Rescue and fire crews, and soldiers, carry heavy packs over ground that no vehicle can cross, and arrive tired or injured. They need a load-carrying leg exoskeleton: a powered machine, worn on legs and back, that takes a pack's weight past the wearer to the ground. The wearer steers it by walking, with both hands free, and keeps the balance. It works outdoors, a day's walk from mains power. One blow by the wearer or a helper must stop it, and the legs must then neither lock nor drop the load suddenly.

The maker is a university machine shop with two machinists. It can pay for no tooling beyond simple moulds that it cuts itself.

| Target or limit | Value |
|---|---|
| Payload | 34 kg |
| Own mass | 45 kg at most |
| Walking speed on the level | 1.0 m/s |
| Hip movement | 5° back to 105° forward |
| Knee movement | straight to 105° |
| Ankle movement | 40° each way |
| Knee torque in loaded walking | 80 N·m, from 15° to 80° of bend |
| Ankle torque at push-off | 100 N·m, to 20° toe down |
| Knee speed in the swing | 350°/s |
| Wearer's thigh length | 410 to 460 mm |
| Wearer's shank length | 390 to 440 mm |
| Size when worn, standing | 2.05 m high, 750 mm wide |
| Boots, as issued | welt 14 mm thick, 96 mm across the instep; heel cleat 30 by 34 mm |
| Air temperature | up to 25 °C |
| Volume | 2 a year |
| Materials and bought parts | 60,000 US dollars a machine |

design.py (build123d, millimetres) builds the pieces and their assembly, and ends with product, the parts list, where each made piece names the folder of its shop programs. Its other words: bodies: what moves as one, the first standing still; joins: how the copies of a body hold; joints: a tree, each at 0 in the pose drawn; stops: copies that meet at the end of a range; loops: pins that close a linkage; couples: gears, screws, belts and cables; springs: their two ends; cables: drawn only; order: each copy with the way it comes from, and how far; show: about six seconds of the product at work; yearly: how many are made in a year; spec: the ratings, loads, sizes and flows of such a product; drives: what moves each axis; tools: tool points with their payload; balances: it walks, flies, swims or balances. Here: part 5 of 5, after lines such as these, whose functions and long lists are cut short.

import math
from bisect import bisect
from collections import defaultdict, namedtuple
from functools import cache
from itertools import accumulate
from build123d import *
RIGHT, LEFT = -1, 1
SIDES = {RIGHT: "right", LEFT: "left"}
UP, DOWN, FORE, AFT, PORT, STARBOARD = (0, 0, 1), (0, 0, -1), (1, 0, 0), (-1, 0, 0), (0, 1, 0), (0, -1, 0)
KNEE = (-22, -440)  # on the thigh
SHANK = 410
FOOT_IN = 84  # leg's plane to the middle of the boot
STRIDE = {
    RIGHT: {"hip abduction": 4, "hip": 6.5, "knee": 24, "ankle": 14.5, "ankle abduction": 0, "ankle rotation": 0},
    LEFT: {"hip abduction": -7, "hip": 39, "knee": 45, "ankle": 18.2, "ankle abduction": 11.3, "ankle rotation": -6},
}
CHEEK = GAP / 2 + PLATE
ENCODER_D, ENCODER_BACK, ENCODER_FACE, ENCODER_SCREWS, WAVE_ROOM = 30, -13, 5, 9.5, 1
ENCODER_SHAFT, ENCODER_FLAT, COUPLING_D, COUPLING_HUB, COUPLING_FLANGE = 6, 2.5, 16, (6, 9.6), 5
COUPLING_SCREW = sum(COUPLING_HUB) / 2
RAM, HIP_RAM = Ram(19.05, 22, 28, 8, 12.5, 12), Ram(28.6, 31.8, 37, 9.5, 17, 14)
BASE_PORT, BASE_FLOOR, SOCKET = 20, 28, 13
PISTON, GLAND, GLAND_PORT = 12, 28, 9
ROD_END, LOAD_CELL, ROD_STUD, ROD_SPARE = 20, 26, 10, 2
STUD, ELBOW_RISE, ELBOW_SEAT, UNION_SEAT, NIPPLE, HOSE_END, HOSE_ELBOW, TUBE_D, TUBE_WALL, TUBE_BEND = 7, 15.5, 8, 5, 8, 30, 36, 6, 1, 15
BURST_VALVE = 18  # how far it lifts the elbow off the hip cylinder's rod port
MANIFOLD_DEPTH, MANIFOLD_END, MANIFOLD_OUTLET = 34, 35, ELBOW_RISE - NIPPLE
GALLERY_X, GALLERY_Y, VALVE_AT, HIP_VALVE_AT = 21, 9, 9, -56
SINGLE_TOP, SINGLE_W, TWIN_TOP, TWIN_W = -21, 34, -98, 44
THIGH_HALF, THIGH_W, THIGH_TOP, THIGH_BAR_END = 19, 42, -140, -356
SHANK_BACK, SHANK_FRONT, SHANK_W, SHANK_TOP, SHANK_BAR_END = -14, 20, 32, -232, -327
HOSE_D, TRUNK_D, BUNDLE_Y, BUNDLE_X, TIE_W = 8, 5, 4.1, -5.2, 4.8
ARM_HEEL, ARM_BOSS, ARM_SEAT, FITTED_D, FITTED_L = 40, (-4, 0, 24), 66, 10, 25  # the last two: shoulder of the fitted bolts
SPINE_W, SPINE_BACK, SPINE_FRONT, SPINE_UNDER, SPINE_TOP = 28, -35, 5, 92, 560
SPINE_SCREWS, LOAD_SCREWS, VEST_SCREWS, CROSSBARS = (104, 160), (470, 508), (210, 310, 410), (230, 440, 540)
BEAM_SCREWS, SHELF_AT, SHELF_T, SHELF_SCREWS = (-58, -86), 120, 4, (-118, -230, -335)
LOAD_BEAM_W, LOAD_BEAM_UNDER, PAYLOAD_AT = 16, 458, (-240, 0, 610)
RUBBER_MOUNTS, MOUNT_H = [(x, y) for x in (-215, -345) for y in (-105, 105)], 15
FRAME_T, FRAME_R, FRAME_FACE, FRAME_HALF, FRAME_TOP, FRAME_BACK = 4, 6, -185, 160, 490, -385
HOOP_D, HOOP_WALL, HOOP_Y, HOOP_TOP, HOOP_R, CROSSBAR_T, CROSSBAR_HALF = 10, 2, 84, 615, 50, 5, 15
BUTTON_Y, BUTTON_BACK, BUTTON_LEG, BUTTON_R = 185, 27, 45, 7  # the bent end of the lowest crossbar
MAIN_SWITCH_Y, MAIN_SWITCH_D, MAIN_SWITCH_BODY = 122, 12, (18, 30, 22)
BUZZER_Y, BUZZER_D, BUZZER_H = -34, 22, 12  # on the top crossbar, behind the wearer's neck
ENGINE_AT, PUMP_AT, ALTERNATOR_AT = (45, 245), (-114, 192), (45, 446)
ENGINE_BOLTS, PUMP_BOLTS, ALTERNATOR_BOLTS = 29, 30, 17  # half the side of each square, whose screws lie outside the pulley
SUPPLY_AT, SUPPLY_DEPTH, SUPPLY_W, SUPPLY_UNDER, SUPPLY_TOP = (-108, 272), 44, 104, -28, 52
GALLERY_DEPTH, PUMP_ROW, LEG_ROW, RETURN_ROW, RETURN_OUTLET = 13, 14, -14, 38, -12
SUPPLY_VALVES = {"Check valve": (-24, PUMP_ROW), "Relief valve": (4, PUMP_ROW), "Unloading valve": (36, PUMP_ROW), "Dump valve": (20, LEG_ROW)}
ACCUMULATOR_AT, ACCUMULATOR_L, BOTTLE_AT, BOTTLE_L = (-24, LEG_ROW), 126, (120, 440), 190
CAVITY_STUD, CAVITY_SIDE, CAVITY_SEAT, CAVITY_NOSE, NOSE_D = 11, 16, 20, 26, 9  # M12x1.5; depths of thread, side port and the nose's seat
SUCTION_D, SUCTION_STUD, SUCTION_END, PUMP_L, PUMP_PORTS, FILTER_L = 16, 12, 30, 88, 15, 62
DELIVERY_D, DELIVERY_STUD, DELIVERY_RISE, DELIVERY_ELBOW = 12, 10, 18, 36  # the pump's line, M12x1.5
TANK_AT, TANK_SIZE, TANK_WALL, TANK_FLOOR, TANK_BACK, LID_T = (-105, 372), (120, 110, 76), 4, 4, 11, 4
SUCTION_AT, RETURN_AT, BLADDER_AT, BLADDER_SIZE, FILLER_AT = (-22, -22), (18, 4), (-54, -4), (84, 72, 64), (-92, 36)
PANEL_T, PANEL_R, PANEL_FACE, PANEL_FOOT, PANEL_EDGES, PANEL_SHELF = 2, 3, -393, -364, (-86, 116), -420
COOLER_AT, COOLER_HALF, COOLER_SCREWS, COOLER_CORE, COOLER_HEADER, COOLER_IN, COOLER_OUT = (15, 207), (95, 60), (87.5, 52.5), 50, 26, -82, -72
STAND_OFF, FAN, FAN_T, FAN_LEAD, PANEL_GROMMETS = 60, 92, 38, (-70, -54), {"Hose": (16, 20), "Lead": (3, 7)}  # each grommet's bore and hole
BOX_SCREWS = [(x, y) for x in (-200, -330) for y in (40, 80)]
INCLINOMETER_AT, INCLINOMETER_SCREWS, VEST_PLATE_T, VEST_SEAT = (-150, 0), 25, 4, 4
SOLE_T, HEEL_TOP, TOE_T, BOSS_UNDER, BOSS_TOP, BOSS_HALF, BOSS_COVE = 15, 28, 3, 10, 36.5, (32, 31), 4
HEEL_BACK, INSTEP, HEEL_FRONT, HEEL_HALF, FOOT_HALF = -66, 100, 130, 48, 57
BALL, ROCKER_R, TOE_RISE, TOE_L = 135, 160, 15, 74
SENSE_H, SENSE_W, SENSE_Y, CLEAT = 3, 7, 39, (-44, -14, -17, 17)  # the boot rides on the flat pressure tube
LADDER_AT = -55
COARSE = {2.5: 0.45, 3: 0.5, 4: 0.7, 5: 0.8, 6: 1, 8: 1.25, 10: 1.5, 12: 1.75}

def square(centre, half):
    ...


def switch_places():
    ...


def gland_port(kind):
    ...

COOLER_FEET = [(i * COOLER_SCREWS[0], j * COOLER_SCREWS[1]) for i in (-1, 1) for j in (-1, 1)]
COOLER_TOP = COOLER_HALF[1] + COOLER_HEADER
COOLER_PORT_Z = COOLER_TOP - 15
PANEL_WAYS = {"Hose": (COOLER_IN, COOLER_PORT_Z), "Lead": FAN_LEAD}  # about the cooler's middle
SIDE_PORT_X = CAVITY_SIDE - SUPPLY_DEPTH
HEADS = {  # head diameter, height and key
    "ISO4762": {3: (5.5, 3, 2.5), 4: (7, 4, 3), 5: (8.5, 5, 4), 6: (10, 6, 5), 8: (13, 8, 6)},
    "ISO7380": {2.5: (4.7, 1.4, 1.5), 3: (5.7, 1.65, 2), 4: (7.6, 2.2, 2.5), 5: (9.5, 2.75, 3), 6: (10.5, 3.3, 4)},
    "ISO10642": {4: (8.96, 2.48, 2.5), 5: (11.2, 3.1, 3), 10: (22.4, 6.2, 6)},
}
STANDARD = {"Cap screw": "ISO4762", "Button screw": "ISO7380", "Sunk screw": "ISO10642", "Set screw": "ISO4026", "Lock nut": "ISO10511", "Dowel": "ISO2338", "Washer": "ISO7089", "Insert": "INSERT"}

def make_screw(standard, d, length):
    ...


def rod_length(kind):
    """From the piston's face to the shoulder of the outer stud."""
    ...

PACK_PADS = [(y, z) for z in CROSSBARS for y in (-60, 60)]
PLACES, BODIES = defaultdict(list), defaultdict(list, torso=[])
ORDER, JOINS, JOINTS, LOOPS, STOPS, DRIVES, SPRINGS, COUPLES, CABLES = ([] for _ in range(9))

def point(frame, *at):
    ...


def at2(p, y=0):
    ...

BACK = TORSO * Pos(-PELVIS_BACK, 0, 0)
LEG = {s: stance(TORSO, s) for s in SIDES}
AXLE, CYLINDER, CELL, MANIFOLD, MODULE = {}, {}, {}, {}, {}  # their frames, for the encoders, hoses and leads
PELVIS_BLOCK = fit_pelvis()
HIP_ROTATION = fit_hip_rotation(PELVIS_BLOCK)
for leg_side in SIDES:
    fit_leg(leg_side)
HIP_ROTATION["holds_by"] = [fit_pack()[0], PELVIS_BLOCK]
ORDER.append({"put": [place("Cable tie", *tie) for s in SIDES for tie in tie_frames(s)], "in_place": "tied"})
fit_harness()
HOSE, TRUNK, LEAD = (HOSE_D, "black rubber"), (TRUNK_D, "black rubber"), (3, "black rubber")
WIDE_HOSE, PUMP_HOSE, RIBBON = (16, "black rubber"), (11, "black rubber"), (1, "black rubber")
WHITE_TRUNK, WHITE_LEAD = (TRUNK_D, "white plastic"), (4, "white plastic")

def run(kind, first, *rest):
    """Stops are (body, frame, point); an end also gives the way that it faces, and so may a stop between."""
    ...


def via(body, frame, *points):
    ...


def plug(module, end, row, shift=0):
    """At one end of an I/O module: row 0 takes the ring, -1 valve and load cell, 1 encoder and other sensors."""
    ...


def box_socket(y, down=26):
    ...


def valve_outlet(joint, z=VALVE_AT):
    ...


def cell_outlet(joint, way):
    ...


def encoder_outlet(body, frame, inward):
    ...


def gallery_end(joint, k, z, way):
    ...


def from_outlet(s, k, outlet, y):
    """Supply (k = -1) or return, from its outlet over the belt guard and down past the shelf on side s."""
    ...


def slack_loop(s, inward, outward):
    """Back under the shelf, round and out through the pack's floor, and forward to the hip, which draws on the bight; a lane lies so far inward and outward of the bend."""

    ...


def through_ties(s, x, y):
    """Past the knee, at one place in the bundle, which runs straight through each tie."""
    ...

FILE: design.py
def lay_hoses(s):
    word, at = SIDES[s], LEG[s]
    hip, thigh, knee, ankle, abduction = (f"{word} {name}" for name in ("hip", "thigh", "knee", "ankle", "hip abduction"))
    for k in (-1, 1):
        loop = via("torso", BACK, (-156 + 3 * k, s * (102 + 5 * k), 50)) + slack_loop(s, -5 * k, 0) + via(thigh, at["thigh"], (-106, s * (8 + 9 * k), 8))
        run(HOSE, *from_outlet(s, s * k, 3 * (s == LEFT), 104), *loop, gallery_end(knee, s * k, TWIN_TOP, -1))
        lane = 72 + 5 * k * (s == LEFT)
        loop = via("torso", BACK, (-140 + 6 * k, s * lane, 46), (-152 + 6 * k, s * 76, -25)) + via("pelvis", BACK, (-142 + 6 * k, s * 104, -70 + 6 * k), (-104, s * (166 - 5 * k), -62 + 8 * k), (-62, s * (178 - 8 * k), -36 + 8 * k))
        run(HOSE, *from_outlet(s, -s * k, 1 + (s == LEFT), lane), *loop, gallery_end(abduction, -s * k, SINGLE_TOP, -1))
        run(HOSE, gallery_end(knee, s * k, MANIFOLD_END, 1), *through_ties(s, 0, k * BUNDLE_Y), gallery_end(ankle, s * k, SINGLE_TOP, -1))
    for k, port, loop in ((-1, gland_port("Hip"), [(-34, s * 66, -97), (0, s * 68, -59), (41, s * 60, -56)]), (1, BASE_PORT, [(-28, s * 66, -127), (20, s * 68, -142), (58, s * 46, -196)])):
        outlet = f"{knee} cylinder", MANIFOLD[knee], (-ELBOW_RISE, s * HOSE_ELBOW, HIP_VALVE_AT + k * VALVE_AT), (0, s, 0)
        run(HOSE, outlet, *via(thigh, at["thigh"], *loop), (f"{hip} cylinder", CYLINDER[hip], (0, HIP_RAM.flat + ELBOW_RISE + BURST_VALVE * (k < 0), port + HOSE_ELBOW), UP))


def lay_leads(s):
    word, at = SIDES[s], LEG[s]
    hip, thigh, shank, knee, ankle, foot = (f"{word} {name}" for name in ("hip", "thigh", "shank", "knee", "ankle", "foot"))

    def on(body, link, *points):
        return via(body, at[link], *((x, s * y, z) for x, y, z in points))

    def round_valves(*points):
        return via(f"{knee} cylinder", MANIFOLD[knee], *((x, s * y, z) for x, y, z in points))

    # the ring: computer, knee's module, hip's module, ankle's module
    across_pack = [(-150, 50, 72), (-156, -30, 44), (-180, -84, 42)] if s == RIGHT else [(-160, 84, 72), (-178, 87, 44)]
    run(TRUNK, box_socket(68 + s * 11), *via("torso", BACK, *across_pack), *slack_loop(s, 0, 5.5), *round_valves((58, -16, -160)), plug(knee, -s, 0))
    run(WHITE_TRUNK, plug(knee, s, 0), *round_valves((54, -32, 76), (88, 0, 104), (54, 36, 76)), plug(hip, -s, 0))
    run(TRUNK, plug(hip, s, 0), *round_valves((52, 48, -128), (84, 46, -90), (80, 36, 10)), *on(thigh, "thigh", (-86, 52, -284)), *through_ties(s, BUNDLE_X, 0), *on(shank, "shank", (-12, 52, -120), (0, 56, -190), (-2, 38, -230)), plug(ankle, s, 0))

    run(LEAD, plug(hip, s, -1), *round_valves((62, 28, -112), (92, 14, -92), (99, 2, -40), (86, 0, -21)), valve_outlet(knee, HIP_VALVE_AT))
    run(LEAD, plug(hip, s, -1, 4), *round_valves((24, 52, -150)), *on(hip, "hip", (-20, 42, 8), (22, 36, 20)), cell_outlet(hip, PORT))
    run(LEAD, plug(hip, s, 1), *round_valves((-4, 24, -128), (2, -26, -142)), *on(hip, "hip", (-26, -34, -6), (-10, -35, -2)), *encoder_outlet(hip, at["hip"], -s))
    run(WHITE_LEAD, plug(knee, s, -1), *round_valves((50, -30, 58), (68, -10, 58)), valve_outlet(knee))
    droop = via(f"{knee} rod", CELL[knee], (72, -s * 14, -45), (54, -s * 5, 6))  # slack for the rod's whole stroke
    run(WHITE_LEAD, plug(knee, s, -1, 4), *round_valves((40, -28, 110)), *droop, cell_outlet(knee, FORE))
    knee_at = at["thigh"] * Pos(*at2(KNEE))
    run(LEAD, plug(knee, s, 1), *on(thigh, "thigh", (-52, -32, -300), (KNEE[0] - 8, -32, KNEE[1] + 36), (KNEE[0] - 2, -35, KNEE[1] + 11)), *encoder_outlet(thigh, knee_at, -s))
    run(LEAD, plug(knee, s, 1, 4), *on(thigh, "thigh", (-30, -28, -310), (14, -32, -372), (33, -14, -386), (24, -2, -398)), (thigh, at["thigh"], (THIGH_HALF - 1.5, 0, -411), UP))

    bow = [(shank, at["shank"], (-23, s * 41, -242), (0, s, 0)), *on(shank, "shank", (-36, 59, -230)), (shank, at["shank"], (-50, s * 40, -218), (0, -s, 0))]  # slack for the cylinder's swing
    run(LEAD, plug(ankle, s, -1), *bow, valve_outlet(ankle))
    run(LEAD, plug(ankle, s, 1), *on(shank, "shank", (22, 30, -235), (36, 14, -242), (29, 2, -278)), (shank, at["shank"], (SHANK_FRONT + 2, 0, -306), UP))
    run(WHITE_LEAD, plug(ankle, -s, -1), *on(shank, "shank", (-12, 48, -400), (24, 52, -392), (56, 36, -388)), cell_outlet(ankle, PORT))
    ankle_at = at["shank"] * Pos(0, 0, -SHANK)
    run(WHITE_LEAD, plug(ankle, -s, 1, 6), *on(shank, "shank", (0, 50, -402), (-42, 34, -400), (-58, 0, -392), (-38, -34, -400), (-13, -37, -407)), *encoder_outlet(shank, ankle_at, -s))
    run(WHITE_LEAD, plug(ankle, -s, 1, 2), *on(ankle, "ankle", (4, 46, 0), (-34, 54, -40)), *on(foot, "foot", (-52, 42, 40)), (foot, at["foot"], (-24, s * (BOSS_HALF[1] + 2), (BOSS_UNDER + BOSS_TOP) / 2), AFT))
    boot_at, channel = at["foot"] * Pos(0, -s * FOOT_IN, 0), SOLE_T - 2.5
    for shift, tail, end in ((-2, -104, (HEEL_BACK - 20, 0, HEEL_TOP + SENSE_H / 2)), (-6, -96, (LADDER_AT - 4.8, 0, channel))):
        heel_end = [(foot, boot_at, (HEEL_BACK - 4, 0, channel), FORE)] * (end[2] == channel) + [(foot, boot_at, end, AFT)]
        run(LEAD, plug(ankle, -s, 1, shift), *on(ankle, "ankle", (-8, 46 + shift, 4), (-72, 38 + shift, -24)), *on(foot, "foot", (tail, -10, 52), (tail - 14, -62, end[2] + 8)), *heel_end)
    seats = [boot_at * seat for seat in switch_places()]
    starts = [(foot, boot_at, (LADDER_AT + 4.8, 0, channel), FORE), *((foot, seat, (6.8, 0, 2.5), FORE) for seat in seats)]
    for start, seat in zip(starts, seats):  # from the ladder on from switch to switch, each of which takes one core
        step_up = [(foot, boot_at, (HEEL_FRONT - 2, 0, channel), FORE), (foot, boot_at, (HEEL_FRONT + 2, 0, channel + 4), UP), (foot, boot_at, (BALL + 2, 0, HEEL_TOP - TOE_T - 3), FORE)] * (seat is seats[3])
        run(RIBBON, start, *step_up, (foot, seat, (-6.8, 0, 2.5), AFT))


def lay_abduction_leads(s, end):
    """From a module on the engine frame, out through the pack's front window."""
    joint, hip = f"{SIDES[s]} hip abduction", f"{SIDES[s]} hip"
    inside = [(-136, -14, 428), (-84, -16, 300)] if s == RIGHT else [(-136, 114, 238), (-88, 50, 205)]
    for k, (row, shift) in enumerate(((-1, 0), (-1, 4), (1, 0))):
        way = via("torso", BACK, *((x, y + 4 * k, z) for x, y, z in inside), (-86, s * (22 + 4 * k), 160), (-80, s * (22 + 4 * k), 40), (-62, s * (28 + 4 * k), 4))
        if row > 0:
            tail = [*via("pelvis", BACK, (-48, s * 66, 2), (-35, s * 84, 0)), *encoder_outlet(hip, LEG[s]["bracket"], s)]
        elif shift:
            tail = [*via("pelvis", BACK, (-44, s * 84, -16), (-24, s * 122, -28)), cell_outlet(joint, PORT)]
        else:
            tail = [*via("pelvis", BACK, (-92, s * 22, -60), (-84, s * 36, -112)), valve_outlet(joint)]
        run(LEAD, plug(joint, end, row, shift), *way, *tail)


def lay_power_unit():
    def inside(*points):
        return via("torso", BACK, *points)

    def end_on(origin, x, y, z, way):
        return "torso", BACK * Pos(*origin), (x, y, z), way

    supply, cooler, engine = (FRAME_FACE, *SUPPLY_AT), (PANEL_FACE - STAND_OFF, *COOLER_AT), (FRAME_FACE, *ENGINE_AT)
    pump, tank = (FRAME_FACE - PUMP_L, *PUMP_AT), (FRAME_FACE - TANK_SIZE[0], *TANK_AT)
    run(WIDE_HOSE, end_on(tank, -SUCTION_END, *SUCTION_AT, AFT), *inside((-379, -134, 331), (-394, -148, 283), (-366, -144, 226), (-339, -136, 200)), end_on(pump, -SUCTION_END, -PUMP_PORTS, 0, AFT))
    inlet = end_on(supply, -GALLERY_DEPTH - DELIVERY_ELBOW, SUPPLY_W / 2 + DELIVERY_RISE, PUMP_ROW, AFT)
    run(PUMP_HOSE, end_on(pump, -FILTER_L - DELIVERY_RISE, PUMP_PORTS, DELIVERY_ELBOW, UP), *inside((-346, -90, 258), (-320, -62, 280), (-275, -42, 286)), inlet)
    run(WIDE_HOSE, end_on(supply, -SUPPLY_DEPTH - SUCTION_END, RETURN_OUTLET, RETURN_ROW, AFT), end_on(cooler, STAND_OFF + PANEL_T, *PANEL_WAYS["Hose"], AFT), end_on(cooler, SUCTION_END, *PANEL_WAYS["Hose"], FORE))
    run(WIDE_HOSE, end_on(cooler, -COOLER_CORE / 2, COOLER_OUT, COOLER_TOP + SUCTION_END, UP), *inside((-464, -61, 360), (-421, -73, 383)), end_on(tank, -SUCTION_END, *RETURN_AT, AFT))
    gas = end_on(supply, -SUPPLY_DEPTH - ACCUMULATOR_L - ELBOW_RISE, ACCUMULATOR_AT[0], ACCUMULATOR_AT[1] + HOSE_ELBOW, UP)
    run(HOSE, gas, *inside((-382, -114, 337), (-394, -96, 410), (-392, -20, 440)), end_on((FRAME_FACE, *BOTTLE_AT), -BOTTLE_L - ELBOW_RISE, -HOSE_ELBOW, 0, STARBOARD))

    run(TRUNK, end_on((FRAME_FACE, *ALTERNATOR_AT), -40, -28, 0, STARBOARD), *inside((-208, -18, 428), (-160, -26, 385), (-92, -34, 320), (-90, -44, 200), (-122, -62, 120), (-156, -58, 96)), box_socket(-57))
    run(TRUNK, box_socket(-35), *inside((-160, -22, 76), (-160, 22, 76)), box_socket(35))
    run(TRUNK, box_socket(98), *inside((-150, 112, 125), (-150, 122, 215)), plug("left hip abduction", -1, 0))
    run(TRUNK, plug("left hip abduction", 1, 0), *inside((-144, 114, 436), (-110, 56, 452), (-110, -60, 456), (-120, -140, 462), (-146, -172, 460)), plug("right hip abduction", -1, 0))
    run(LEAD, ("torso", BACK, (INCLINOMETER_AT[0], 32, SHELF_AT + 14), PORT), *inside((-152, 92, 165)), plug("left hip abduction", -1, 1, 4))
    run(LEAD, end_on(engine, -84, 75, 114, FORE), *inside((-212, 130, 330), (-204, 136, 235), (-160, 136, 180), (-144, 120, 118)), box_socket(104))  # governor
    button = "torso", BACK, (SPINE_BACK - CROSSBAR_T - BUTTON_BACK, BUTTON_Y - 24, CROSSBARS[0]), STARBOARD
    run(WHITE_LEAD, button, *inside((-62, 140, 212), (-50, 104, 196), (-48, 66, 198), (-62, 26, 198), (-96, 8, 176), (-112, -56, 138), (-150, -78, 104)), box_socket(-79))
    switch = "torso", BACK, (SPINE_BACK - CROSSBAR_T - 10, MAIN_SWITCH_Y - MAIN_SWITCH_BODY[0] / 2, CROSSBARS[0] - 8), STARBOARD
    run(TRUNK, switch, *inside((-48, 76, 207), (-60, 28, 204), (-92, -2, 178), (-106, -60, 130), (-138, -78, 84)), box_socket(-79, 46))
    buzzer = "torso", BACK, (SPINE_BACK + BUZZER_H / 2, BUZZER_Y, CROSSBARS[-1] - BUZZER_D / 2), DOWN
    beside_spine = [("torso", BACK, (-25, -20, 222), DOWN), ("torso", BACK, (-45, -21, 202), AFT)]  # and under the lowest crossbar
    run(LEAD, buzzer, *beside_spine, *inside((-86, -33, 188), (-112, -46, 150), (-152, -70, 112)), box_socket(-74.5))
    ends = [
        [end_on(supply, -SUPPLY_DEPTH - 58, *SUPPLY_VALVES["Dump valve"], AFT), *inside((-304, -82, 244), (-290, -76, 205))],
        [end_on(supply, -SUPPLY_DEPTH - 58, *SUPPLY_VALVES["Unloading valve"], AFT), *inside((-303, -70, 270), (-290, -70, 215))],
        [end_on(cooler, 0, *FAN_LEAD, FORE), end_on(cooler, STAND_OFF + PANEL_T, *FAN_LEAD, FORE), *inside((-356, -58, 148), (-325, -62, 132))],  # fans
        [end_on(supply, -GALLERY_DEPTH, SUPPLY_W / 2 + 30, LEG_ROW, PORT), *inside((-210, -14, 250), (-228, -40, 232), (-266, -58, 190))],
        [end_on(engine, -90, -55, -15, STARBOARD), *inside((-278, -46, 216))],  # ignition
        [end_on(supply, SIDE_PORT_X, SUPPLY_W / 2 + 30, RETURN_ROW, PORT), *inside((-214, -10, 292), (-226, -20, 256), (-248, -42, 226), (-266, -52, 190))],
    ]
    for k, end in enumerate(ends):  # through the engine frame's floor and on under it, away from the belts
        shift = 3.2 * (k - 2.5)
        down = [(-268, -66 + shift, 150)] * (k != 2)
        run(LEAD, *end, *inside(*down, (-236, -68 + shift, 131), (-190, -80 + shift, 131), (-150, -101 + shift, 118)), box_socket(-101 + 0.7 * shift))


for leg_side, plug_end in ((RIGHT, 1), (LEFT, -1)):
    lay_hoses(leg_side)
    lay_leads(leg_side)
    lay_abduction_leads(leg_side, plug_end)
lay_power_unit()


# ---------------------------------------------------------------- the list of pieces


def thread(male, d, start, end, pitch=0):
    return {"male": male, "d": d, "pitch": pitch or COARSE[d], "from": list(start), "to": list(end)}


def folder(name):
    return name.lower().replace(" ", "_")


def made(names, material, finish, **more):
    return {name: {"folder": folder(name), "material": material, "finish": finish, **more} for name in names.split(", ")}


def bought(name, material, finish, grams, *threads, **more):
    return {"bought": name, "material": material, "finish": finish, "grams": grams, **({"threads": list(threads)} if threads else {}), **more}


def standard(name):
    kind, _, size = name.rpartition(" ")
    return f"{STANDARD[kind]} {size}" if kind in STANDARD else None


def build(name):
    """The solid of a piece, by its name."""
    if not standard(name):
        return globals()[f"make_{folder(name)}"]()
    kind, _, size = name.rpartition(" ")
    sizes = [float(v) for v in size.lstrip("M").split("x")]
    if STANDARD[kind] in HEADS:
        return make_screw(STANDARD[kind], *sizes)
    return globals()[f"make_{folder(kind)}"](*sizes)


def copies(name):
    piece = build(name)
    piece = Compound(piece.solids())
    return [location * piece for location in PLACES[name]]


HARD, SOFT_ALLOY, SHEET = "aluminium 7075-T6", "aluminium 6061-T6", "aluminium 5052-H32"
OIL_STUD = thread(True, 8, (0, 0, 0), (0, 0, -STUD), 1)
CARTRIDGE_STUD = thread(True, 12, (0, 0, 0), (0, 0, -CAVITY_STUD), 1.5)
COOLER_PORTS = [
    thread(False, SUCTION_D, *((x, COOLER_IN, COOLER_PORT_Z) for x in (0, -14)), 1.5),
    thread(False, SUCTION_D, *((-COOLER_CORE / 2, COOLER_OUT, COOLER_TOP - z) for z in (0, 14)), 1.5)]
COUPLING_THREADS = [
    *(thread(False, 2.5, *((k * ENCODER_SCREWS, 0, z) for z in (CHEEK, CHEEK - COUPLING_FLANGE))) for k in (-1, 1)),
    thread(False, 2.5, *((0, d / 2, COUPLING_SCREW) for d in (COUPLING_D, ENCODER_SHAFT)))]
DELIVERY_THREAD = thread(True, DELIVERY_D, (0, 0, 0), (0, 0, -DELIVERY_STUD), 1.5)
BEARING = "airframe ball bearing B543DD 39.69 x 50.8 x 7.1, sealed"
CYLINDERS = "double-acting hydraulic cylinder 19.05 bore, 8 rod, 10.3 MPa, strokes 40 and 108"
HIP_CYLINDER = "double-acting hydraulic cylinder 28.6 bore, 9.5 rod, 10.3 MPa, stroke 128"
ENCODER = "absolute encoder 30 mm, 40000 counts, 5 V, whose quadrature lines count up to its angle at power-up, with locating pin and flying lead"
ENGINE = "two-stroke petrol motor 71 cm3 3 kW at 7000 rpm with centrifugal clutch, electronic governor 15 V 5 W, recoil starter, muffler and tank"
PUMP, ALTERNATOR = "hydraulic gear pump 3.2 cm3/rev 21 MPa 5000 rpm", "brushless alternator 15 V 200 W"
RUCKSACK, VEST = "army rucksack with zipped back, and M5 T-nuts in its pads", "load-bearing vest with polycarbonate plates and webbing"


def flange_threads(d, half, depth):
    return [thread(False, d, (0, *p), (-depth, *p)) for p in square((0, 0), half)]


def port_thread(ram, way, z):
    return thread(False, 8, *((way[0] * r, way[1] * r, z) for r in (ram.flat, ram.flat - STUD)), 1)


def rod_threads(kind):
    return [thread(True, 6, (0, 0, rod_length(kind) + ROD_STUD), (0, 0, rod_length(kind) + 2)), thread(True, 6, (0, 0, -ROD_STUD), (0, 0, -2))]


def box_threads(s):
    return [thread(False, 4, (x, s * y, 0), (x, s * y, -9)) for x, y in BOX_SCREWS]


PIECES = {
    **made("Hip plate, Knee plate, Ankle plate, Pelvis plate, Thigh bar, Thigh sleeve, Shank bar, Shank sleeve, Hip lug, Right hip eye, Left hip eye, Side arm, Pelvis block, Spine foot, Pack beam, Load beam, Ankle block, Right heel, Left heel, Binding, Lock plug, Hip leaf clamp, Joint axle, Hip shaft", HARD, "aluminium"),
    **made("Ankle yoke", HARD, "#b4b6b6 anodised"),
    **made("Right sizing bracket, Left sizing bracket", HARD, "#4a4d52 anodised"),
    **made("Outer cap, Inner cap", HARD, "#4a4d52 anodised"),
    **made("Spine", SOFT_ALLOY, "black anodised"),
    **made("Reservoir, Supply manifold, Engine pulley, Pump pulley, Alternator pulley, Inner spacer, Outer spacer, Barrel saddle, Barrel cap, Ankle saddle, Air duct", SOFT_ALLOY, "aluminium"),
    **made("Valve manifold, Thigh manifold", HARD, "#85878a anodised"),
    **made("Crossbar, Button bar", SHEET, "black anodised"),
    **made("Shelf, Load deck, Engine frame, Rear panel, Reservoir lid, Pack hoop", SHEET, "aluminium"),
    **made("Shaft washer, Pin spacer", "stainless steel 303", "stainless steel"),
    **made("Short pin, Middle pin, Long pin, Tilt pin, Shear pin", "stainless steel 420", "stainless steel"),
    **made("Knee tube, Abduction tube, Ankle tube, Bent tube, Tail pipe", "stainless steel 304", "stainless steel"),
    **made("Hip leaf", "stainless spring steel 301", "stainless steel"),
    **made("Ankle leaf, Loaded ankle leaf", "stainless spring steel 301", "stainless steel", flexible=True),
    **made("Leaf clamp", "brass C360", "brass"),
    **made("Module case, Module lid", "PA12", "#a9aaa2 plastic"),
    **made("Band mount, Pump guard, Alternator guard", "PA12", "black plastic"),
    **made("Module board", "FR4", "green plastic"),
    **made("Vest plate", "PC", "black plastic"),
    **made("Toe plate", "PP", "black plastic"),
    **made("Sole, Heel pad", "rubber", "black rubber"),
    **made("Reservoir gasket", "rubber NBR", "black rubber"),
    **made("Shank band", "fabric", "#3d4350 fabric"),
    **made("Band strap", "fabric", "black fabric"),
    **made("Band pad", "foam", "black fabric"),
    **{name: {"bought": standard(name)} for name in PLACES if standard(name)},
    "Bearing inner ring": bought(BEARING, "steel", "steel", 14),
    "Bearing outer ring": bought(BEARING, "steel", "steel", 20),
    "Cylinder base": bought(CYLINDERS, "aluminium", "black anodised", 48, port_thread(RAM, PORT, BASE_PORT)),
    "Knee cylinder base": bought(CYLINDERS, "aluminium", "black anodised", 48, port_thread(RAM, FORE, BASE_PORT)),
    "Hip cylinder base": bought(HIP_CYLINDER, "aluminium", "black anodised", 74, port_thread(HIP_RAM, PORT, BASE_PORT)),
    "Cylinder gland": bought(CYLINDERS, "aluminium", "black anodised", 45, port_thread(RAM, PORT, GLAND_PORT)),
    "Hip cylinder gland": bought(HIP_CYLINDER, "aluminium", "black anodised", 82, port_thread(HIP_RAM, PORT, GLAND_PORT)),
    **{f"{kind} barrel": bought(name, "brass", "brass", grams) for kind, name, grams in (("Hip", HIP_CYLINDER, 180), ("Leg", CYLINDERS, 96), ("Abduction", CYLINDERS, 42))},
    **{f"{kind} rod": bought(name, "steel", "chrome", grams, *rod_threads(kind)) for kind, name, grams in (("Hip", HIP_CYLINDER, 91), ("Leg", CYLINDERS, 58), ("Abduction", CYLINDERS, 31))},
    **{piece: bought(name, "bronze", "bronze", grams, thread(False, 6, (0, 0, 0), (0, 0, -PISTON))) for piece, name, grams in (("Piston", CYLINDERS, 25), ("Hip piston", HIP_CYLINDER, 61))},
    **{f"{where} seal": bought(CYLINDERS, "rubber NBR", "black rubber", grams) for where, grams in (("Piston", 0.12), ("Barrel", 0.15), ("Rod", 0.06))},
    **{f"Hip {where} seal": bought(HIP_CYLINDER, "rubber NBR", "black rubber", grams) for where, grams in (("piston", 0.16), ("barrel", 0.2), ("rod", 0.07))},
    "Encoder": bought(ENCODER, "aluminium", "black plastic", 28),
    "Encoder shaft": bought(ENCODER, "stainless steel", "stainless steel", 2),
    "Encoder coupling": bought("bellows coupling with set-screw hub, bore 6, and flange 24: takes up 0.2 across and 0.4 along, at 10 N/mm", "aluminium", "aluminium", 8, *COUPLING_THREADS),
    "Retaining ring": bought("single-turn retaining ring without lugs, for a DIN 472 groove 30 x 1.3", "spring steel", "blackened steel", 1.5, flexible=True),
    "Wave washer": bought("wave washer 26 x 29.8 x 0.3, free height 3, 60 N at 1", "spring steel", "blackened steel", 0.4, flexible=True),
    "Swivel stop": bought("hardened dowel pin, oversize, 5.03 x 16", "steel", "steel", 2.4),
    "Pelvis stop": bought("hardened dowel pin, oversize, 6.03 x 20", "steel", "steel", 4.4),
    "Cloth washer": bought("large washer ISO 7093 4.3 x 12 x 1", "steel", "steel", 0.8),
    "Vest washer": bought("large washer ISO 7093 6.4 x 18 x 1.6", "steel", "steel", 2.8),
    "Eye bush": bought("plain bush 6 x 8 x 18", "bronze", "bronze", 3),
    "Tilt bush": bought("flanged bush 8 x 10 x 11", "bronze", "bronze", 3),
    "Fitted bolt": bought("shoulder screw ISO 7379 10 x 25, M8", "steel", "blackened steel", 29, thread(True, 8, (0, 0, -FITTED_L), (0, 0, -FITTED_L - 13))),
    "Jaw spring": bought("torsion spring, wire 1, 5.6 across, 9 turns, wound up 55 degrees as fitted", "spring steel", "steel", 0.9, flexible=True),
    "Swivel washer": bought("body washer 6.4 x 42 x 1.5", "steel", "steel", 16),
    "Rod end": bought("rod end M6, bore 6, heat-treated alloy steel, 14 kN", "steel", "steel", 15, thread(True, 6, (0, 0, -ROD_END), (0, 0, -ROD_END - 9))),
    "Load cell": bought("in-line load cell 6.7 kN, M6", "stainless steel", "stainless steel", 22, thread(False, 6, (0, 0, 0), (0, 0, 12)), thread(False, 6, (0, 0, LOAD_CELL), (0, 0, LOAD_CELL - 11))),
    "Servo valve": bought("two-stage four-way servo valve ISO 10372 size 01, 21 MPa 7 L/min, 10 mA coil, with face O-rings and flying lead", "stainless steel", "#85878a anodised", 190),
    "Sandwich valve": bought("sandwich valve ISO 10372 size 01: from A to T and from B to T each a relief 8.3 MPa, a refill check and a 0.3 mm bypass that opens under 2 MPa of supply, with face O-rings", "aluminium", "#85878a anodised", 55),
    "Tube union": bought("steel compression fitting M8x1 to 6 mm tube, with hardened stainless cutting ring, 31 MPa, yellow zinc", "steel", "#c9b26b zinc steel", 9, OIL_STUD),
    "Tube elbow": bought("steel swivel elbow M8x1 to 6 mm tube, with hardened stainless cutting ring, 31 MPa, yellow zinc", "steel", "#c9b26b zinc steel", 18, OIL_STUD),
    "Hose elbow": bought("swivel hose elbow M8x1", "brass", "brass", 24, OIL_STUD),
    "Burst valve": bought("hose-burst valve M8x1, male and female, 21 MPa, shuts at 9 L/min out of the port, with 0.3 mm bleed", "steel", "zinc steel", 18, OIL_STUD, thread(False, 8, (0, 0, BURST_VALVE), (0, 0, BURST_VALVE - STUD), 1)),
    "Hose end": bought("swivel hose end M8x1", "steel", "zinc steel", 16, OIL_STUD),
    "Nipple": bought("swivel nipple M8x1", "steel", "zinc steel", 9, OIL_STUD, thread(True, 8, (0, 0, NIPPLE), (0, 0, NIPPLE + STUD), 1)),
    "Port plug": bought("hexagon plug M8x1", "brass", "brass", 6, OIL_STUD),
    "Accelerometers": bought("pair of accelerometers 5 V in a bonded housing", "aluminium", "#85878a anodised", 12),
    "Grommet": bought("split grommet 5 x 16 for a 4 mm wall", "rubber", "black rubber", 1.4),
    "Cable tie": bought("cable tie 4.8 x 100", "PA6", "white plastic", 0.4, flexible=True),
    "Foot switch": bought("tape switch 14 x 40, 24 V 0.1 A", "PVC", "black plastic", 3),
    "Switch ladder": bought("potted R-2R resistor ladder, five inputs with pull-downs, 5 V", "PA6", "black plastic", 1.5),
    "Pressure tube": bought("oil-filled flat sensing tube with pressure transducer 5 V", "rubber", "black rubber", 22),
    "Engine": bought(ENGINE, "aluminium", "aluminium", 3100, *flange_threads(6, ENGINE_BOLTS, 13)),
    "Engine shroud": bought(ENGINE, "PP", "#c0282e plastic", 650),
    "Engine starter": bought(ENGINE, "PA6", "black plastic", 250),
    "Fuel tank": bought(ENGINE, "HDPE", "white plastic", 700),
    "Engine governor": bought(ENGINE, "PA6", "black plastic", 45),
    "Pipe clip": bought("stand-off pipe clip 14, M5", "stainless steel", "stainless steel", 11, thread(False, 5, (0, -16.5, 0), (0, -8.5, 0))),
    "Engine shaft": bought(ENGINE, "steel", "steel", 60),
    "Pump": bought(PUMP, "aluminium", "aluminium", 1160, *flange_threads(6, PUMP_BOLTS, 13), *(thread(False, d, (-PUMP_L, k * PUMP_PORTS, 0), (14 - PUMP_L, k * PUMP_PORTS, 0), pitch) for k, d, pitch in ((-1, SUCTION_D, 1.5), (1, DELIVERY_D, 1.5)))),
    "Pump shaft": bought(PUMP, "steel", "steel", 28),
    "Alternator": bought(ALTERNATOR, "steel", "black paint", 780, *flange_threads(4, ALTERNATOR_BOLTS, 10)),
    "Alternator shaft": bought(ALTERNATOR, "steel", "steel", 22),
    "Pump belt": bought("flat drive belt 15 x 2 with aramid cord, 485 long", "rubber", "black rubber", 18),
    "Alternator belt": bought("flat drive belt 15 x 2 with aramid cord, 515 long", "rubber", "black rubber", 18),
    "Accumulator": bought("piston accumulator 0.16 L 10 MPa", "aluminium", "aluminium", 650, CARTRIDGE_STUD, thread(False, 8, (0, 0, ACCUMULATOR_L), (0, 0, ACCUMULATOR_L - 10), 1)),
    "Gas bottle": bought("carbon-wrapped nitrogen bottle 0.6 L 20 MPa, charged to 5.8 MPa", "aluminium", "black paint", 480, thread(False, 8, (0, 0, 0), (0, 0, 14)), thread(False, 8, (0, 0, BOTTLE_L), (0, 0, BOTTLE_L - 10), 1)),
    "Oil cooler": bought("oil cooler 50 W/K 1 MPa with two 92 mm fans 15 V 20 W, finger guards and thermal switch", "aluminium", "black paint", 1550, *(thread(False, 4, (0, *p), (-10, *p)) for p in COOLER_FEET), *COOLER_PORTS),
    "Cooler post": bought("hexagon stand-off M4 x 60, male and female", "aluminium", "aluminium", 9, thread(True, 4, (0, 0, 0), (0, 0, -8)), thread(False, 4, (0, 0, STAND_OFF), (0, 0, STAND_OFF - 12))),
    **{f"{what} grommet": bought(f"split grommet {bore} x {hole} for a 2 mm wall", "rubber", "black rubber", round(hole / 25, 1)) for what, (bore, hole) in PANEL_GROMMETS.items()},
    "Temperature switch": bought("double oil temperature switch M8x1, 24 V 3 A: the buzzer's contact closes at 70 C, and the pump's opens at 80 C and closes at 70 C", "brass", "brass", 30, OIL_STUD),

    "Breather bladder": bought("breather bladder 0.33 L with M12x1 neck and seal", "rubber NBR", "black rubber", 42, thread(True, 12, (0, 0, 0), (0, 0, LID_T + 2), 1)),
    **{f"{duty} valve": bought(f"solenoid cartridge {duty.lower()} valve 15 V 14 W with suppressor diode, normally open, 20 L/min", "steel", "black paint", 210, CARTRIDGE_STUD) for duty in ("Unloading", "Dump")},
    "Check valve": bought("check cartridge valve 20 L/min", "steel", "zinc steel", 25, CARTRIDGE_STUD),
    "Pressure switch": bought("electronic pressure switch M8x1, on at 6.6 and off at 7.3 MPa, solid-state output 24 V 2 A", "steel", "zinc steel", 35, OIL_STUD),
    "Oil filter": bought("in-line oil filter 10 micron, 21 MPa, 20 L/min, M12x1.5", "aluminium", "aluminium", 80, DELIVERY_THREAD, thread(False, DELIVERY_D, (0, 0, FILTER_L), (0, 0, FILTER_L - 13), 1.5)),
    "Delivery elbow": bought("swivel hose elbow M12x1.5, bore 7", "steel", "zinc steel", 52, DELIVERY_THREAD),
    "Suction end": bought("swivel hose end M16x1.5, bore 12", "steel", "zinc steel", 48, thread(True, SUCTION_D, (0, 0, 0), (0, 0, -SUCTION_STUD), 1.5)),
    "Relief valve": bought("relief cartridge valve 7.8 MPa 20 L/min", "steel", "zinc steel", 70, CARTRIDGE_STUD),
    "Filler cap": bought("filler cap M12x1 with a 0.2 bar relief valve and a vacuum valve", "aluminium", "aluminium", 22, {**CARTRIDGE_STUD, "pitch": 1}),
    "Rubber mount": bought("rubber mount 25 x 15, M6 inside", "rubber", "black rubber", 20, thread(False, 6, (0, 0, 0), (0, 0, 6.8)), thread(False, 6, (0, 0, MOUNT_H), (0, 0, MOUNT_H - 6.8))),
    "Computer": bought("PC/104 computer 650 MHz with ring interface in its enclosure, 15 V 25 W", "aluminium", "black anodised", 1100, *box_threads(LEFT)),
    "Battery unit": bought("rectifier and voltage regulator 15 V 200 W with fused 14.4 V 3 Ah NiMH battery, its 17.4 V 1 A step-up charger and a charging socket", "aluminium", "black anodised", 1540, *box_threads(RIGHT)),
    "Inclinometer": bought("inclinometer 5 V 0.2 W", "ABS", "black plastic", 80, *(thread(False, 4, (0, k * INCLINOMETER_SCREWS, 0), (0, k * INCLINOMETER_SCREWS, 9)) for k in (-1, 1))),
    "Stop button": bought("emergency stop button 16 mm, three contacts, 24 V 3 A", "PA6", "red plastic", 25, thread(True, 16, (0, 0, 0), (0, 0, -10), 1)),
    "Button nut": bought("panel nut M16x1", "PA6", "black plastic", 2, thread(False, 16, (0, 0, 0), (0, 0, 4), 1)),
    "Main switch": bought("toggle switch, two changeover poles, 24 V 20 A, bush M12x1", "PA6", "black plastic", 28, thread(True, MAIN_SWITCH_D, (0, 0, 0), (0, 0, 11), 1)),
    "Switch nut": bought("panel nut M12x1", "steel", "zinc steel", 2, thread(False, MAIN_SWITCH_D, (0, 0, 0), (0, 0, 3), 1)),
    "Buzzer": bought("piezo buzzer 22 x 12, 15 V 20 mA, 95 dB at 0.3 m, with flying lead", "ABS", "black plastic", 8),
    "Pack front": bought(RUCKSACK, "fabric", "#262626 fabric", 700, *(thread(False, 5, (SPINE_BACK - CROSSBAR_T, *p), (-50, *p)) for p in PACK_PADS)),
    "Pack back": bought(RUCKSACK, "fabric", "#262626 fabric", 600),
    **{f"{word.title()} {kind} pouch": bought(f"canvas {kind} pouch, {word}", "fabric", "#2b2b2b fabric", grams) for word in SIDES.values() for kind, grams in (("flap", 380), ("strap", 300))},
    "Rear pouch": bought("canvas rear pouch", "fabric", "#2b2b2b fabric", 220),
    "Top bag": bought("canvas roll bag", "fabric", "#38383c fabric", 550),
    "Vest": bought(VEST, "fabric", "#363a44 fabric", 1900),
    **{f"{where} webbing": bought(VEST, "fabric", "black fabric", 12) for where in ("Chest", "Collar", "Side")},
    "Chest snap": bought(VEST, "steel", "blackened steel", 1.5),
    "Waist belt": bought("padded waist belt with buckle", "fabric", "#2e3036 fabric", 320),
    "Band tab": bought("hook-and-loop tape 50 x 95", "fabric", "black fabric", 4),
    "Band keeper": bought("webbing loop 20 x 58", "fabric", "black fabric", 1),
    "Boot": bought("army boot with binding cleat", "leather", "#141414 leather", 750),
}

if __name__ == "__main__":
    assembly = Compound(children=[
        *copies("Hip plate"),  # Hip plate
        *copies("Knee plate"),  # Knee plate
        *copies("Ankle plate"),  # Ankle plate
        *copies("Pelvis plate"),  # Pelvis plate
        *copies("Thigh bar"),  # Thigh bar
        *copies("Thigh sleeve"),  # Thigh sleeve
        *copies("Shank bar"),  # Shank bar
        *copies("Shank sleeve"),  # Shank sleeve
        *copies("Hip lug"),  # Hip lug
        *copies("Right hip eye"),  # Right hip eye
        *copies("Left hip eye"),  # Left hip eye
        *copies("Side arm"),  # Side arm
        *copies("Pelvis block"),  # Pelvis block
        *copies("Spine foot"),  # Spine foot
        *copies("Pack beam"),  # Pack beam
        *copies("Load beam"),  # Load beam
        *copies("Ankle block"),  # Ankle block
        *copies("Right heel"),  # Right heel
        *copies("Left heel"),  # Left heel
        *copies("Binding"),  # Binding
        *copies("Lock plug"),  # Lock plug
        *copies("Hip leaf clamp"),  # Hip leaf clamp
        *copies("Joint axle"),  # Joint axle
        *copies("Hip shaft"),  # Hip shaft
        *copies("Ankle yoke"),  # Ankle yoke
        *copies("Right sizing bracket"),  # Right sizing bracket
        *copies("Left sizing bracket"),  # Left sizing bracket
        *copies("Outer cap"),  # Outer cap
        *copies("Inner cap"),  # Inner cap
        *copies("Spine"),  # Spine
        *copies("Reservoir"),  # Reservoir
        *copies("Supply manifold"),  # Supply manifold
        *copies("Engine pulley"),  # Engine pulley
        *copies("Pump pulley"),  # Pump pulley
        *copies("Alternator pulley"),  # Alternator pulley
        *copies("Inner spacer"),  # Inner spacer
        *copies("Outer spacer"),  # Outer spacer
        *copies("Barrel saddle"),  # Barrel saddle
        *copies("Barrel cap"),  # Barrel cap
        *copies("Ankle saddle"),  # Ankle saddle
        *copies("Air duct"),  # Air duct
        *copies("Valve manifold"),  # Valve manifold
        *copies("Thigh manifold"),  # Thigh manifold
        *copies("Crossbar"),  # Crossbar
        *copies("Button bar"),  # Button bar
        *copies("Shelf"),  # Shelf
        *copies("Load deck"),  # Load deck
        *copies("Engine frame"),  # Engine frame
        *copies("Rear panel"),  # Rear panel
        *copies("Reservoir lid"),  # Reservoir lid
        *copies("Pack hoop"),  # Pack hoop
        *copies("Shaft washer"),  # Shaft washer
        *copies("Pin spacer"),  # Pin spacer
        *copies("Short pin"),  # Short pin
        *copies("Middle pin"),  # Middle pin
        *copies("Long pin"),  # Long pin
        *copies("Tilt pin"),  # Tilt pin
        *copies("Shear pin"),  # Shear pin
        *copies("Knee tube"),  # Knee tube
        *copies("Abduction tube"),  # Abduction tube
        *copies("Ankle tube"),  # Ankle tube
        *copies("Bent tube"),  # Bent tube
        *copies("Tail pipe"),  # Tail pipe
        *copies("Hip leaf"),  # Hip leaf
        *copies("Ankle leaf"),  # Ankle leaf
        *copies("Loaded ankle leaf"),  # Loaded ankle leaf
        *copies("Leaf clamp"),  # Leaf clamp
        *copies("Module case"),  # Module case
        *copies("Module lid"),  # Module lid
        *copies("Band mount"),  # Band mount
        *copies("Pump guard"),  # Pump guard
        *copies("Alternator guard"),  # Alternator guard
        *copies("Module board"),  # Module board
        *copies("Vest plate"),  # Vest plate
        *copies("Toe plate"),  # Toe plate
        *copies("Sole"),  # Sole
        *copies("Heel pad"),  # Heel pad
        *copies("Reservoir gasket"),  # Reservoir gasket
        *copies("Shank band"),  # Shank band
        *copies("Band strap"),  # Band strap
        *copies("Band pad"),  # Band pad
        *copies("Dowel 8x36"),  # Dowel 8x36
        *copies("Sunk screw M5x16"),  # Sunk screw M5x16
        *copies("Set screw M2.5x5"),  # Set screw M2.5x5
        *copies("Button screw M2.5x8"),  # Button screw M2.5x8
        *copies("Lock nut M5"),  # Lock nut M5
        *copies("Cap screw M3x35"),  # Cap screw M3x35
        *copies("Dowel 4x12"),  # Dowel 4x12
        *copies("Sunk screw M10x55"),  # Sunk screw M10x55
        *copies("Dowel 4x16"),  # Dowel 4x16
        *copies("Cap screw M8x30"),  # Cap screw M8x30
        *copies("Cap screw M6x30"),  # Cap screw M6x30
        *copies("Dowel 4x36"),  # Dowel 4x36
        *copies("Sunk screw M5x25"),  # Sunk screw M5x25
        *copies("Button screw M3x6"),  # Button screw M3x6
        *copies("Insert M3x6"),  # Insert M3x6
        *copies("Button screw M3x20"),  # Button screw M3x20
        *copies("Cap screw M3x16"),  # Cap screw M3x16
        *copies("Cap screw M3x60"),  # Cap screw M3x60
        *copies("Cap screw M3x12"),  # Cap screw M3x12
        *copies("Lock nut M6"),  # Lock nut M6
        *copies("Cap screw M3x20"),  # Cap screw M3x20
        *copies("Button screw M4x10"),  # Button screw M4x10
        *copies("Dowel 3x40"),  # Dowel 3x40
        *copies("Button screw M4x8"),  # Button screw M4x8
        *copies("Button screw M6x12"),  # Button screw M6x12
        *copies("Button screw M4x30"),  # Button screw M4x30
        *copies("Button screw M6x10"),  # Button screw M6x10
        *copies("Button screw M5x12"),  # Button screw M5x12
        *copies("Washer M6"),  # Washer M6
        *copies("Cap screw M6x16"),  # Cap screw M6x16
        *copies("Set screw M5x8"),  # Set screw M5x8
        *copies("Washer M4"),  # Washer M4
        *copies("Cap screw M4x12"),  # Cap screw M4x12
        *copies("Cap screw M5x10"),  # Cap screw M5x10
        *copies("Cap screw M8x16"),  # Cap screw M8x16
        *copies("Button screw M4x12"),  # Button screw M4x12
        *copies("Lock nut M4"),  # Lock nut M4
        *copies("Button screw M5x16"),  # Button screw M5x16
        *copies("Button screw M5x10"),  # Button screw M5x10
        *copies("Cap screw M5x16"),  # Cap screw M5x16
        *copies("Button screw M4x20"),  # Button screw M4x20
        *copies("Cap screw M6x40"),  # Cap screw M6x40
        *copies("Button screw M5x8"),  # Button screw M5x8
        *copies("Cap screw M8x40"),  # Cap screw M8x40
        *copies("Cap screw M4x30"),  # Cap screw M4x30
        *copies("Button screw M4x16"),  # Button screw M4x16
        *copies("Button screw M6x20"),  # Button screw M6x20
        *copies("Bearing inner ring"),  # Bearing inner ring
        *copies("Bearing outer ring"),  # Bearing outer ring
        *copies("Cylinder base"),  # Cylinder base
        *copies("Knee cylinder base"),  # Knee cylinder base
        *copies("Hip cylinder base"),  # Hip cylinder base
        *copies("Cylinder gland"),  # Cylinder gland
        *copies("Hip cylinder gland"),  # Hip cylinder gland
        *copies("Hip barrel"),  # Hip barrel
        *copies("Leg barrel"),  # Leg barrel
        *copies("Abduction barrel"),  # Abduction barrel
        *copies("Hip rod"),  # Hip rod
        *copies("Leg rod"),  # Leg rod
        *copies("Abduction rod"),  # Abduction rod
        *copies("Piston"),  # Piston
        *copies("Hip piston"),  # Hip piston
        *copies("Piston seal"),  # Piston seal
        *copies("Barrel seal"),  # Barrel seal
        *copies("Rod seal"),  # Rod seal
        *copies("Hip piston seal"),  # Hip piston seal
        *copies("Hip barrel seal"),  # Hip barrel seal
        *copies("Hip rod seal"),  # Hip rod seal
        *copies("Encoder"),  # Encoder
        *copies("Encoder shaft"),  # Encoder shaft
        *copies("Encoder coupling"),  # Encoder coupling
        *copies("Retaining ring"),  # Retaining ring
        *copies("Wave washer"),  # Wave washer
        *copies("Swivel stop"),  # Swivel stop
        *copies("Pelvis stop"),  # Pelvis stop
        *copies("Cloth washer"),  # Cloth washer
        *copies("Vest washer"),  # Vest washer
        *copies("Eye bush"),  # Eye bush
        *copies("Tilt bush"),  # Tilt bush
        *copies("Fitted bolt"),  # Fitted bolt
        *copies("Jaw spring"),  # Jaw spring
        *copies("Swivel washer"),  # Swivel washer
        *copies("Rod end"),  # Rod end
        *copies("Load cell"),  # Load cell
        *copies("Servo valve"),  # Servo valve
        *copies("Sandwich valve"),  # Sandwich valve
        *copies("Tube union"),  # Tube union
        *copies("Tube elbow"),  # Tube elbow
        *copies("Hose elbow"),  # Hose elbow
        *copies("Burst valve"),  # Burst valve
        *copies("Hose end"),  # Hose end
        *copies("Nipple"),  # Nipple
        *copies("Port plug"),  # Port plug
        *copies("Accelerometers"),  # Accelerometers
        *copies("Grommet"),  # Grommet
        *copies("Cable tie"),  # Cable tie
        *copies("Foot switch"),  # Foot switch
        *copies("Switch ladder"),  # Switch ladder
        *copies("Pressure tube"),  # Pressure tube
        *copies("Engine"),  # Engine
        *copies("Engine shroud"),  # Engine shroud
        *copies("Engine starter"),  # Engine starter
        *copies("Fuel tank"),  # Fuel tank
        *copies("Engine governor"),  # Engine governor
        *copies("Pipe clip"),  # Pipe clip
        *copies("Engine shaft"),  # Engine shaft
        *copies("Pump"),  # Pump
        *copies("Pump shaft"),  # Pump shaft
        *copies("Alternator"),  # Alternator
        *copies("Alternator shaft"),  # Alternator shaft
        *copies("Pump belt"),  # Pump belt
        *copies("Alternator belt"),  # Alternator belt
        *copies("Accumulator"),  # Accumulator
        *copies("Gas bottle"),  # Gas bottle
        *copies("Oil cooler"),  # Oil cooler
        *copies("Cooler post"),  # Cooler post
        *copies("Hose grommet"),  # Hose grommet
        *copies("Lead grommet"),  # Lead grommet
        *copies("Temperature switch"),  # Temperature switch
        *copies("Breather bladder"),  # Breather bladder
        *copies("Unloading valve"),  # Unloading valve
        *copies("Dump valve"),  # Dump valve
        *copies("Check valve"),  # Check valve
        *copies("Pressure switch"),  # Pressure switch
        *copies("Oil filter"),  # Oil filter
        *copies("Delivery elbow"),  # Delivery elbow
        *copies("Suction end"),  # Suction end
        *copies("Relief valve"),  # Relief valve
        *copies("Filler cap"),  # Filler cap
        *copies("Rubber mount"),  # Rubber mount
        *copies("Computer"),  # Computer
        *copies("Battery unit"),  # Battery unit
        *copies("Inclinometer"),  # Inclinometer
        *copies("Stop button"),  # Stop button
        *copies("Button nut"),  # Button nut
        *copies("Main switch"),  # Main switch
        *copies("Switch nut"),  # Switch nut
        *copies("Buzzer"),  # Buzzer
        *copies("Pack front"),  # Pack front
        *copies("Pack back"),  # Pack back
        *copies("Right flap pouch"),  # Right flap pouch
        *copies("Right strap pouch"),  # Right strap pouch
        *copies("Left flap pouch"),  # Left flap pouch
        *copies("Left strap pouch"),  # Left strap pouch
        *copies("Rear pouch"),  # Rear pouch
        *copies("Top bag"),  # Top bag
        *copies("Vest"),  # Vest
        *copies("Chest webbing"),  # Chest webbing
        *copies("Collar webbing"),  # Collar webbing
        *copies("Side webbing"),  # Side webbing
        *copies("Chest snap"),  # Chest snap
        *copies("Waist belt"),  # Waist belt
        *copies("Band tab"),  # Band tab
        *copies("Band keeper"),  # Band keeper
        *copies("Boot"),  # Boot
    ])


def step_to(**angles):
    return {name.replace("_", " "): round(angle - STRIDE[RIGHT if name.startswith("right") else LEFT].get(name.replace("_", " ").split(" ", 1)[1], 0), 1) for name, angle in angles.items()}


product = {
    "name": "Hydraulic load-carrying leg exoskeleton",
    "yearly": 2,
    "pieces": PIECES,
    "bodies": dict(BODIES),
    # Screws are of class 12.9, button and sunk heads 10.9; each that has no lock nut goes in with thread-locker, and each oil stud on its own seal.
    "joins": JOINS,
    # The hip leaves hold the loaded pack in the middle with 12 N m, and bring it back with 32 N m from its stop, where lean and roll pull with 25.
    # The ankle leaves hold the lifted foot within 3.5 degrees of level; the ankle's rotation is free, and the wearer sets it.
    "joints": JOINTS,
    "loops": LOOPS,
    "stops": STOPS,
    "couples": COUPLES,
    "springs": SPRINGS,
    # At 6.9 MPa the hip's cylinder holds the pack by pulling, with 3940 N: 151 N m at -10, 183 upright, 218 at 12 and 277 at 55 degrees; that least in stance is its rating.
    # The others push with 1970 N and pull with 1620. The torque changes with the lever's angle: rated is what walking gets, peak the best angle
    "drives": DRIVES,
    # The payload stands on the deck, in 26 L that reach up into the top bag. With the pack it asks 119 N m of each hip upright, and 175 N m of one hip at the walking lean
    # of 12 degrees, at which that hip stays flexed; in standing upright on one leg, the wearer takes the rest.
    "tools": [{"on": "Load deck-1", "at": point(BACK, *PAYLOAD_AT), "payload_kg": 34}],
    "balances": True,  # it is the wearer who balances it
    # Oil: sealed reservoir -> 12 bore suction hose -> pump (5000 rpm, 14.4 L/min at 6.9 MPa; a walk of 0.9 m/s takes 9.1, and the valves' pilots and leaks 3) -> filter
    #   -> pump's gallery, with relief and unloading valve -> check valve -> legs' gallery, with accumulator, pressure switch and dump valve -> a supply and a return hose to each
    #   thigh manifold (hip and knee valves), on past the knee to the ankle's, and a pair to each abduction manifold -> return gallery -> cooler -> reservoir.
    #   Pump and alternator ask 2.4 of the engine's 3 kW. The cooler breathes outside air, and holds the oil at 65 C on a day of 25 with 2 kW turned to heat;
    #   at 70 C the temperature switch sounds the buzzer, and at 80 C it unloads the pump. With its gas bottle the accumulator gives 60 cm3 between 7.3 and 6.6 MPa, so the pump is switched less than once a second.
    #   Accumulator, rods and warmth move 250 of the bladder's 330 cm3; the reservoir is filled cold and without pressure, with the bladder a third full.
    # 15 V, 13 A: alternator -> regulator (5 mm lead), whose step-up charger fills the fused battery at 17.4 V, as does a bench supply at its socket.
    #   Regulator and battery -> main switch (5 mm lead, four cores) -> all rails below. When it is off, its second pole earths the ignition.
    # 15 V, 2.1 A: computer (5 mm lead) -> engine's governor (3 mm lead).
    # 15 V, 2.7 A: the cooler's thermal switch and fans (3 mm lead).
    # 15 V, 0.02 A: the temperature switch's first contact -> buzzer (3 mm leads).
    # 15 V, 1.9 A: stop button (4 mm lead, six cores) -> coil of the dump valve, and through temperature switch and pressure switch to the coil of the unloading valve (3 mm leads).
    # 15 V, 1 A on each of three ring cables (supply and RS-485 pair): stop button's second contact -> computer's sockets -> left leg and right leg
    #   (knee, hip, ankle module), and the two abduction modules.
    # 5 V, 0.3 A, 3.3 V, 0.1 A and 2.5 V, 0.1 A: made on each module. It drives one servo valve (10 mA, op-amp after a DAC) and reads, by 3 mm leads, that joint's encoder
    #   and load cell; the knee's also reads the thigh's accelerometers, the ankle's those of shank and foot, the five foot switches (one voltage, from their ladder)
    #   and the pressure tube, and the left abduction's the inclinometer.
    # The stop button takes the current from all servo valves, which centre at once; it drops both coils, so that pump and accumulator spill; and its third contact earths
    #   the ignition (3 mm lead). No joint has a brake: a centred valve holds its cylinder up to the 8.3 MPa at which the sandwich valve spills either side to the return.
    #   As the supply falls its bypasses open to the return too, so that the wearer can move the legs and the load sinks slowly.
    "cables": CABLES,
    "order": ORDER,
    "show": [
        {"move": {**step_to(right_hip=35, right_knee=75, right_ankle=12, right_hip_abduction=8, left_hip=22, left_knee=22, left_ankle=12, left_hip_abduction=-4), "hip rotation": 6, "engine": 720}, "seconds": 1.2},
        {"move": {**step_to(right_hip=88, right_knee=95, right_ankle=20, right_hip_abduction=12, right_ankle_abduction=-8, right_ankle_rotation=10), "hip rotation": 10, "engine": 1440}, "seconds": 1},
        {"move": {**step_to(right_hip=39, right_knee=45, right_ankle=18, right_hip_abduction=0, right_ankle_abduction=0, right_ankle_rotation=0, left_hip=6, left_knee=32, left_ankle=8, left_hip_abduction=-1), "hip rotation": 0, "engine": 2160}, "seconds": 1.2},
        {"move": {**step_to(right_hip=24, right_knee=28, right_ankle=16, left_hip=45, left_knee=90, left_ankle=-25, left_hip_abduction=5, left_ankle_rotation=8), "hip rotation": -8, "engine": 2880}, "seconds": 1.2},
        {"move": {**{joint["joint"]: 0 for joint in DRIVES}, "left ankle rotation": 0, "hip rotation": 0, "engine": 3600}, "seconds": 1.4},
    ],
    "spec": {
        "grams": 45000, "volts": 15, "watts": 200, "hot": {"Engine-1": 100, "Tail pipe-1": 300},
        "loads": [{"in": "Reservoir-1", "bar": 0.3}, *({"in": f"{block} manifold-1", "bar": 69} for block in ("Supply", "Thigh", "Valve"))],
        "flows": [{"of": "oil", "bar": 69, "bore": 3.5, **{mouth: point(MANIFOLD["right knee"], GALLERY_X, GALLERY_Y, z) for mouth, z in (("in", TWIN_TOP - HOSE_END + 2), ("out", MANIFOLD_END + HOSE_END - 2))}}],
    },
}
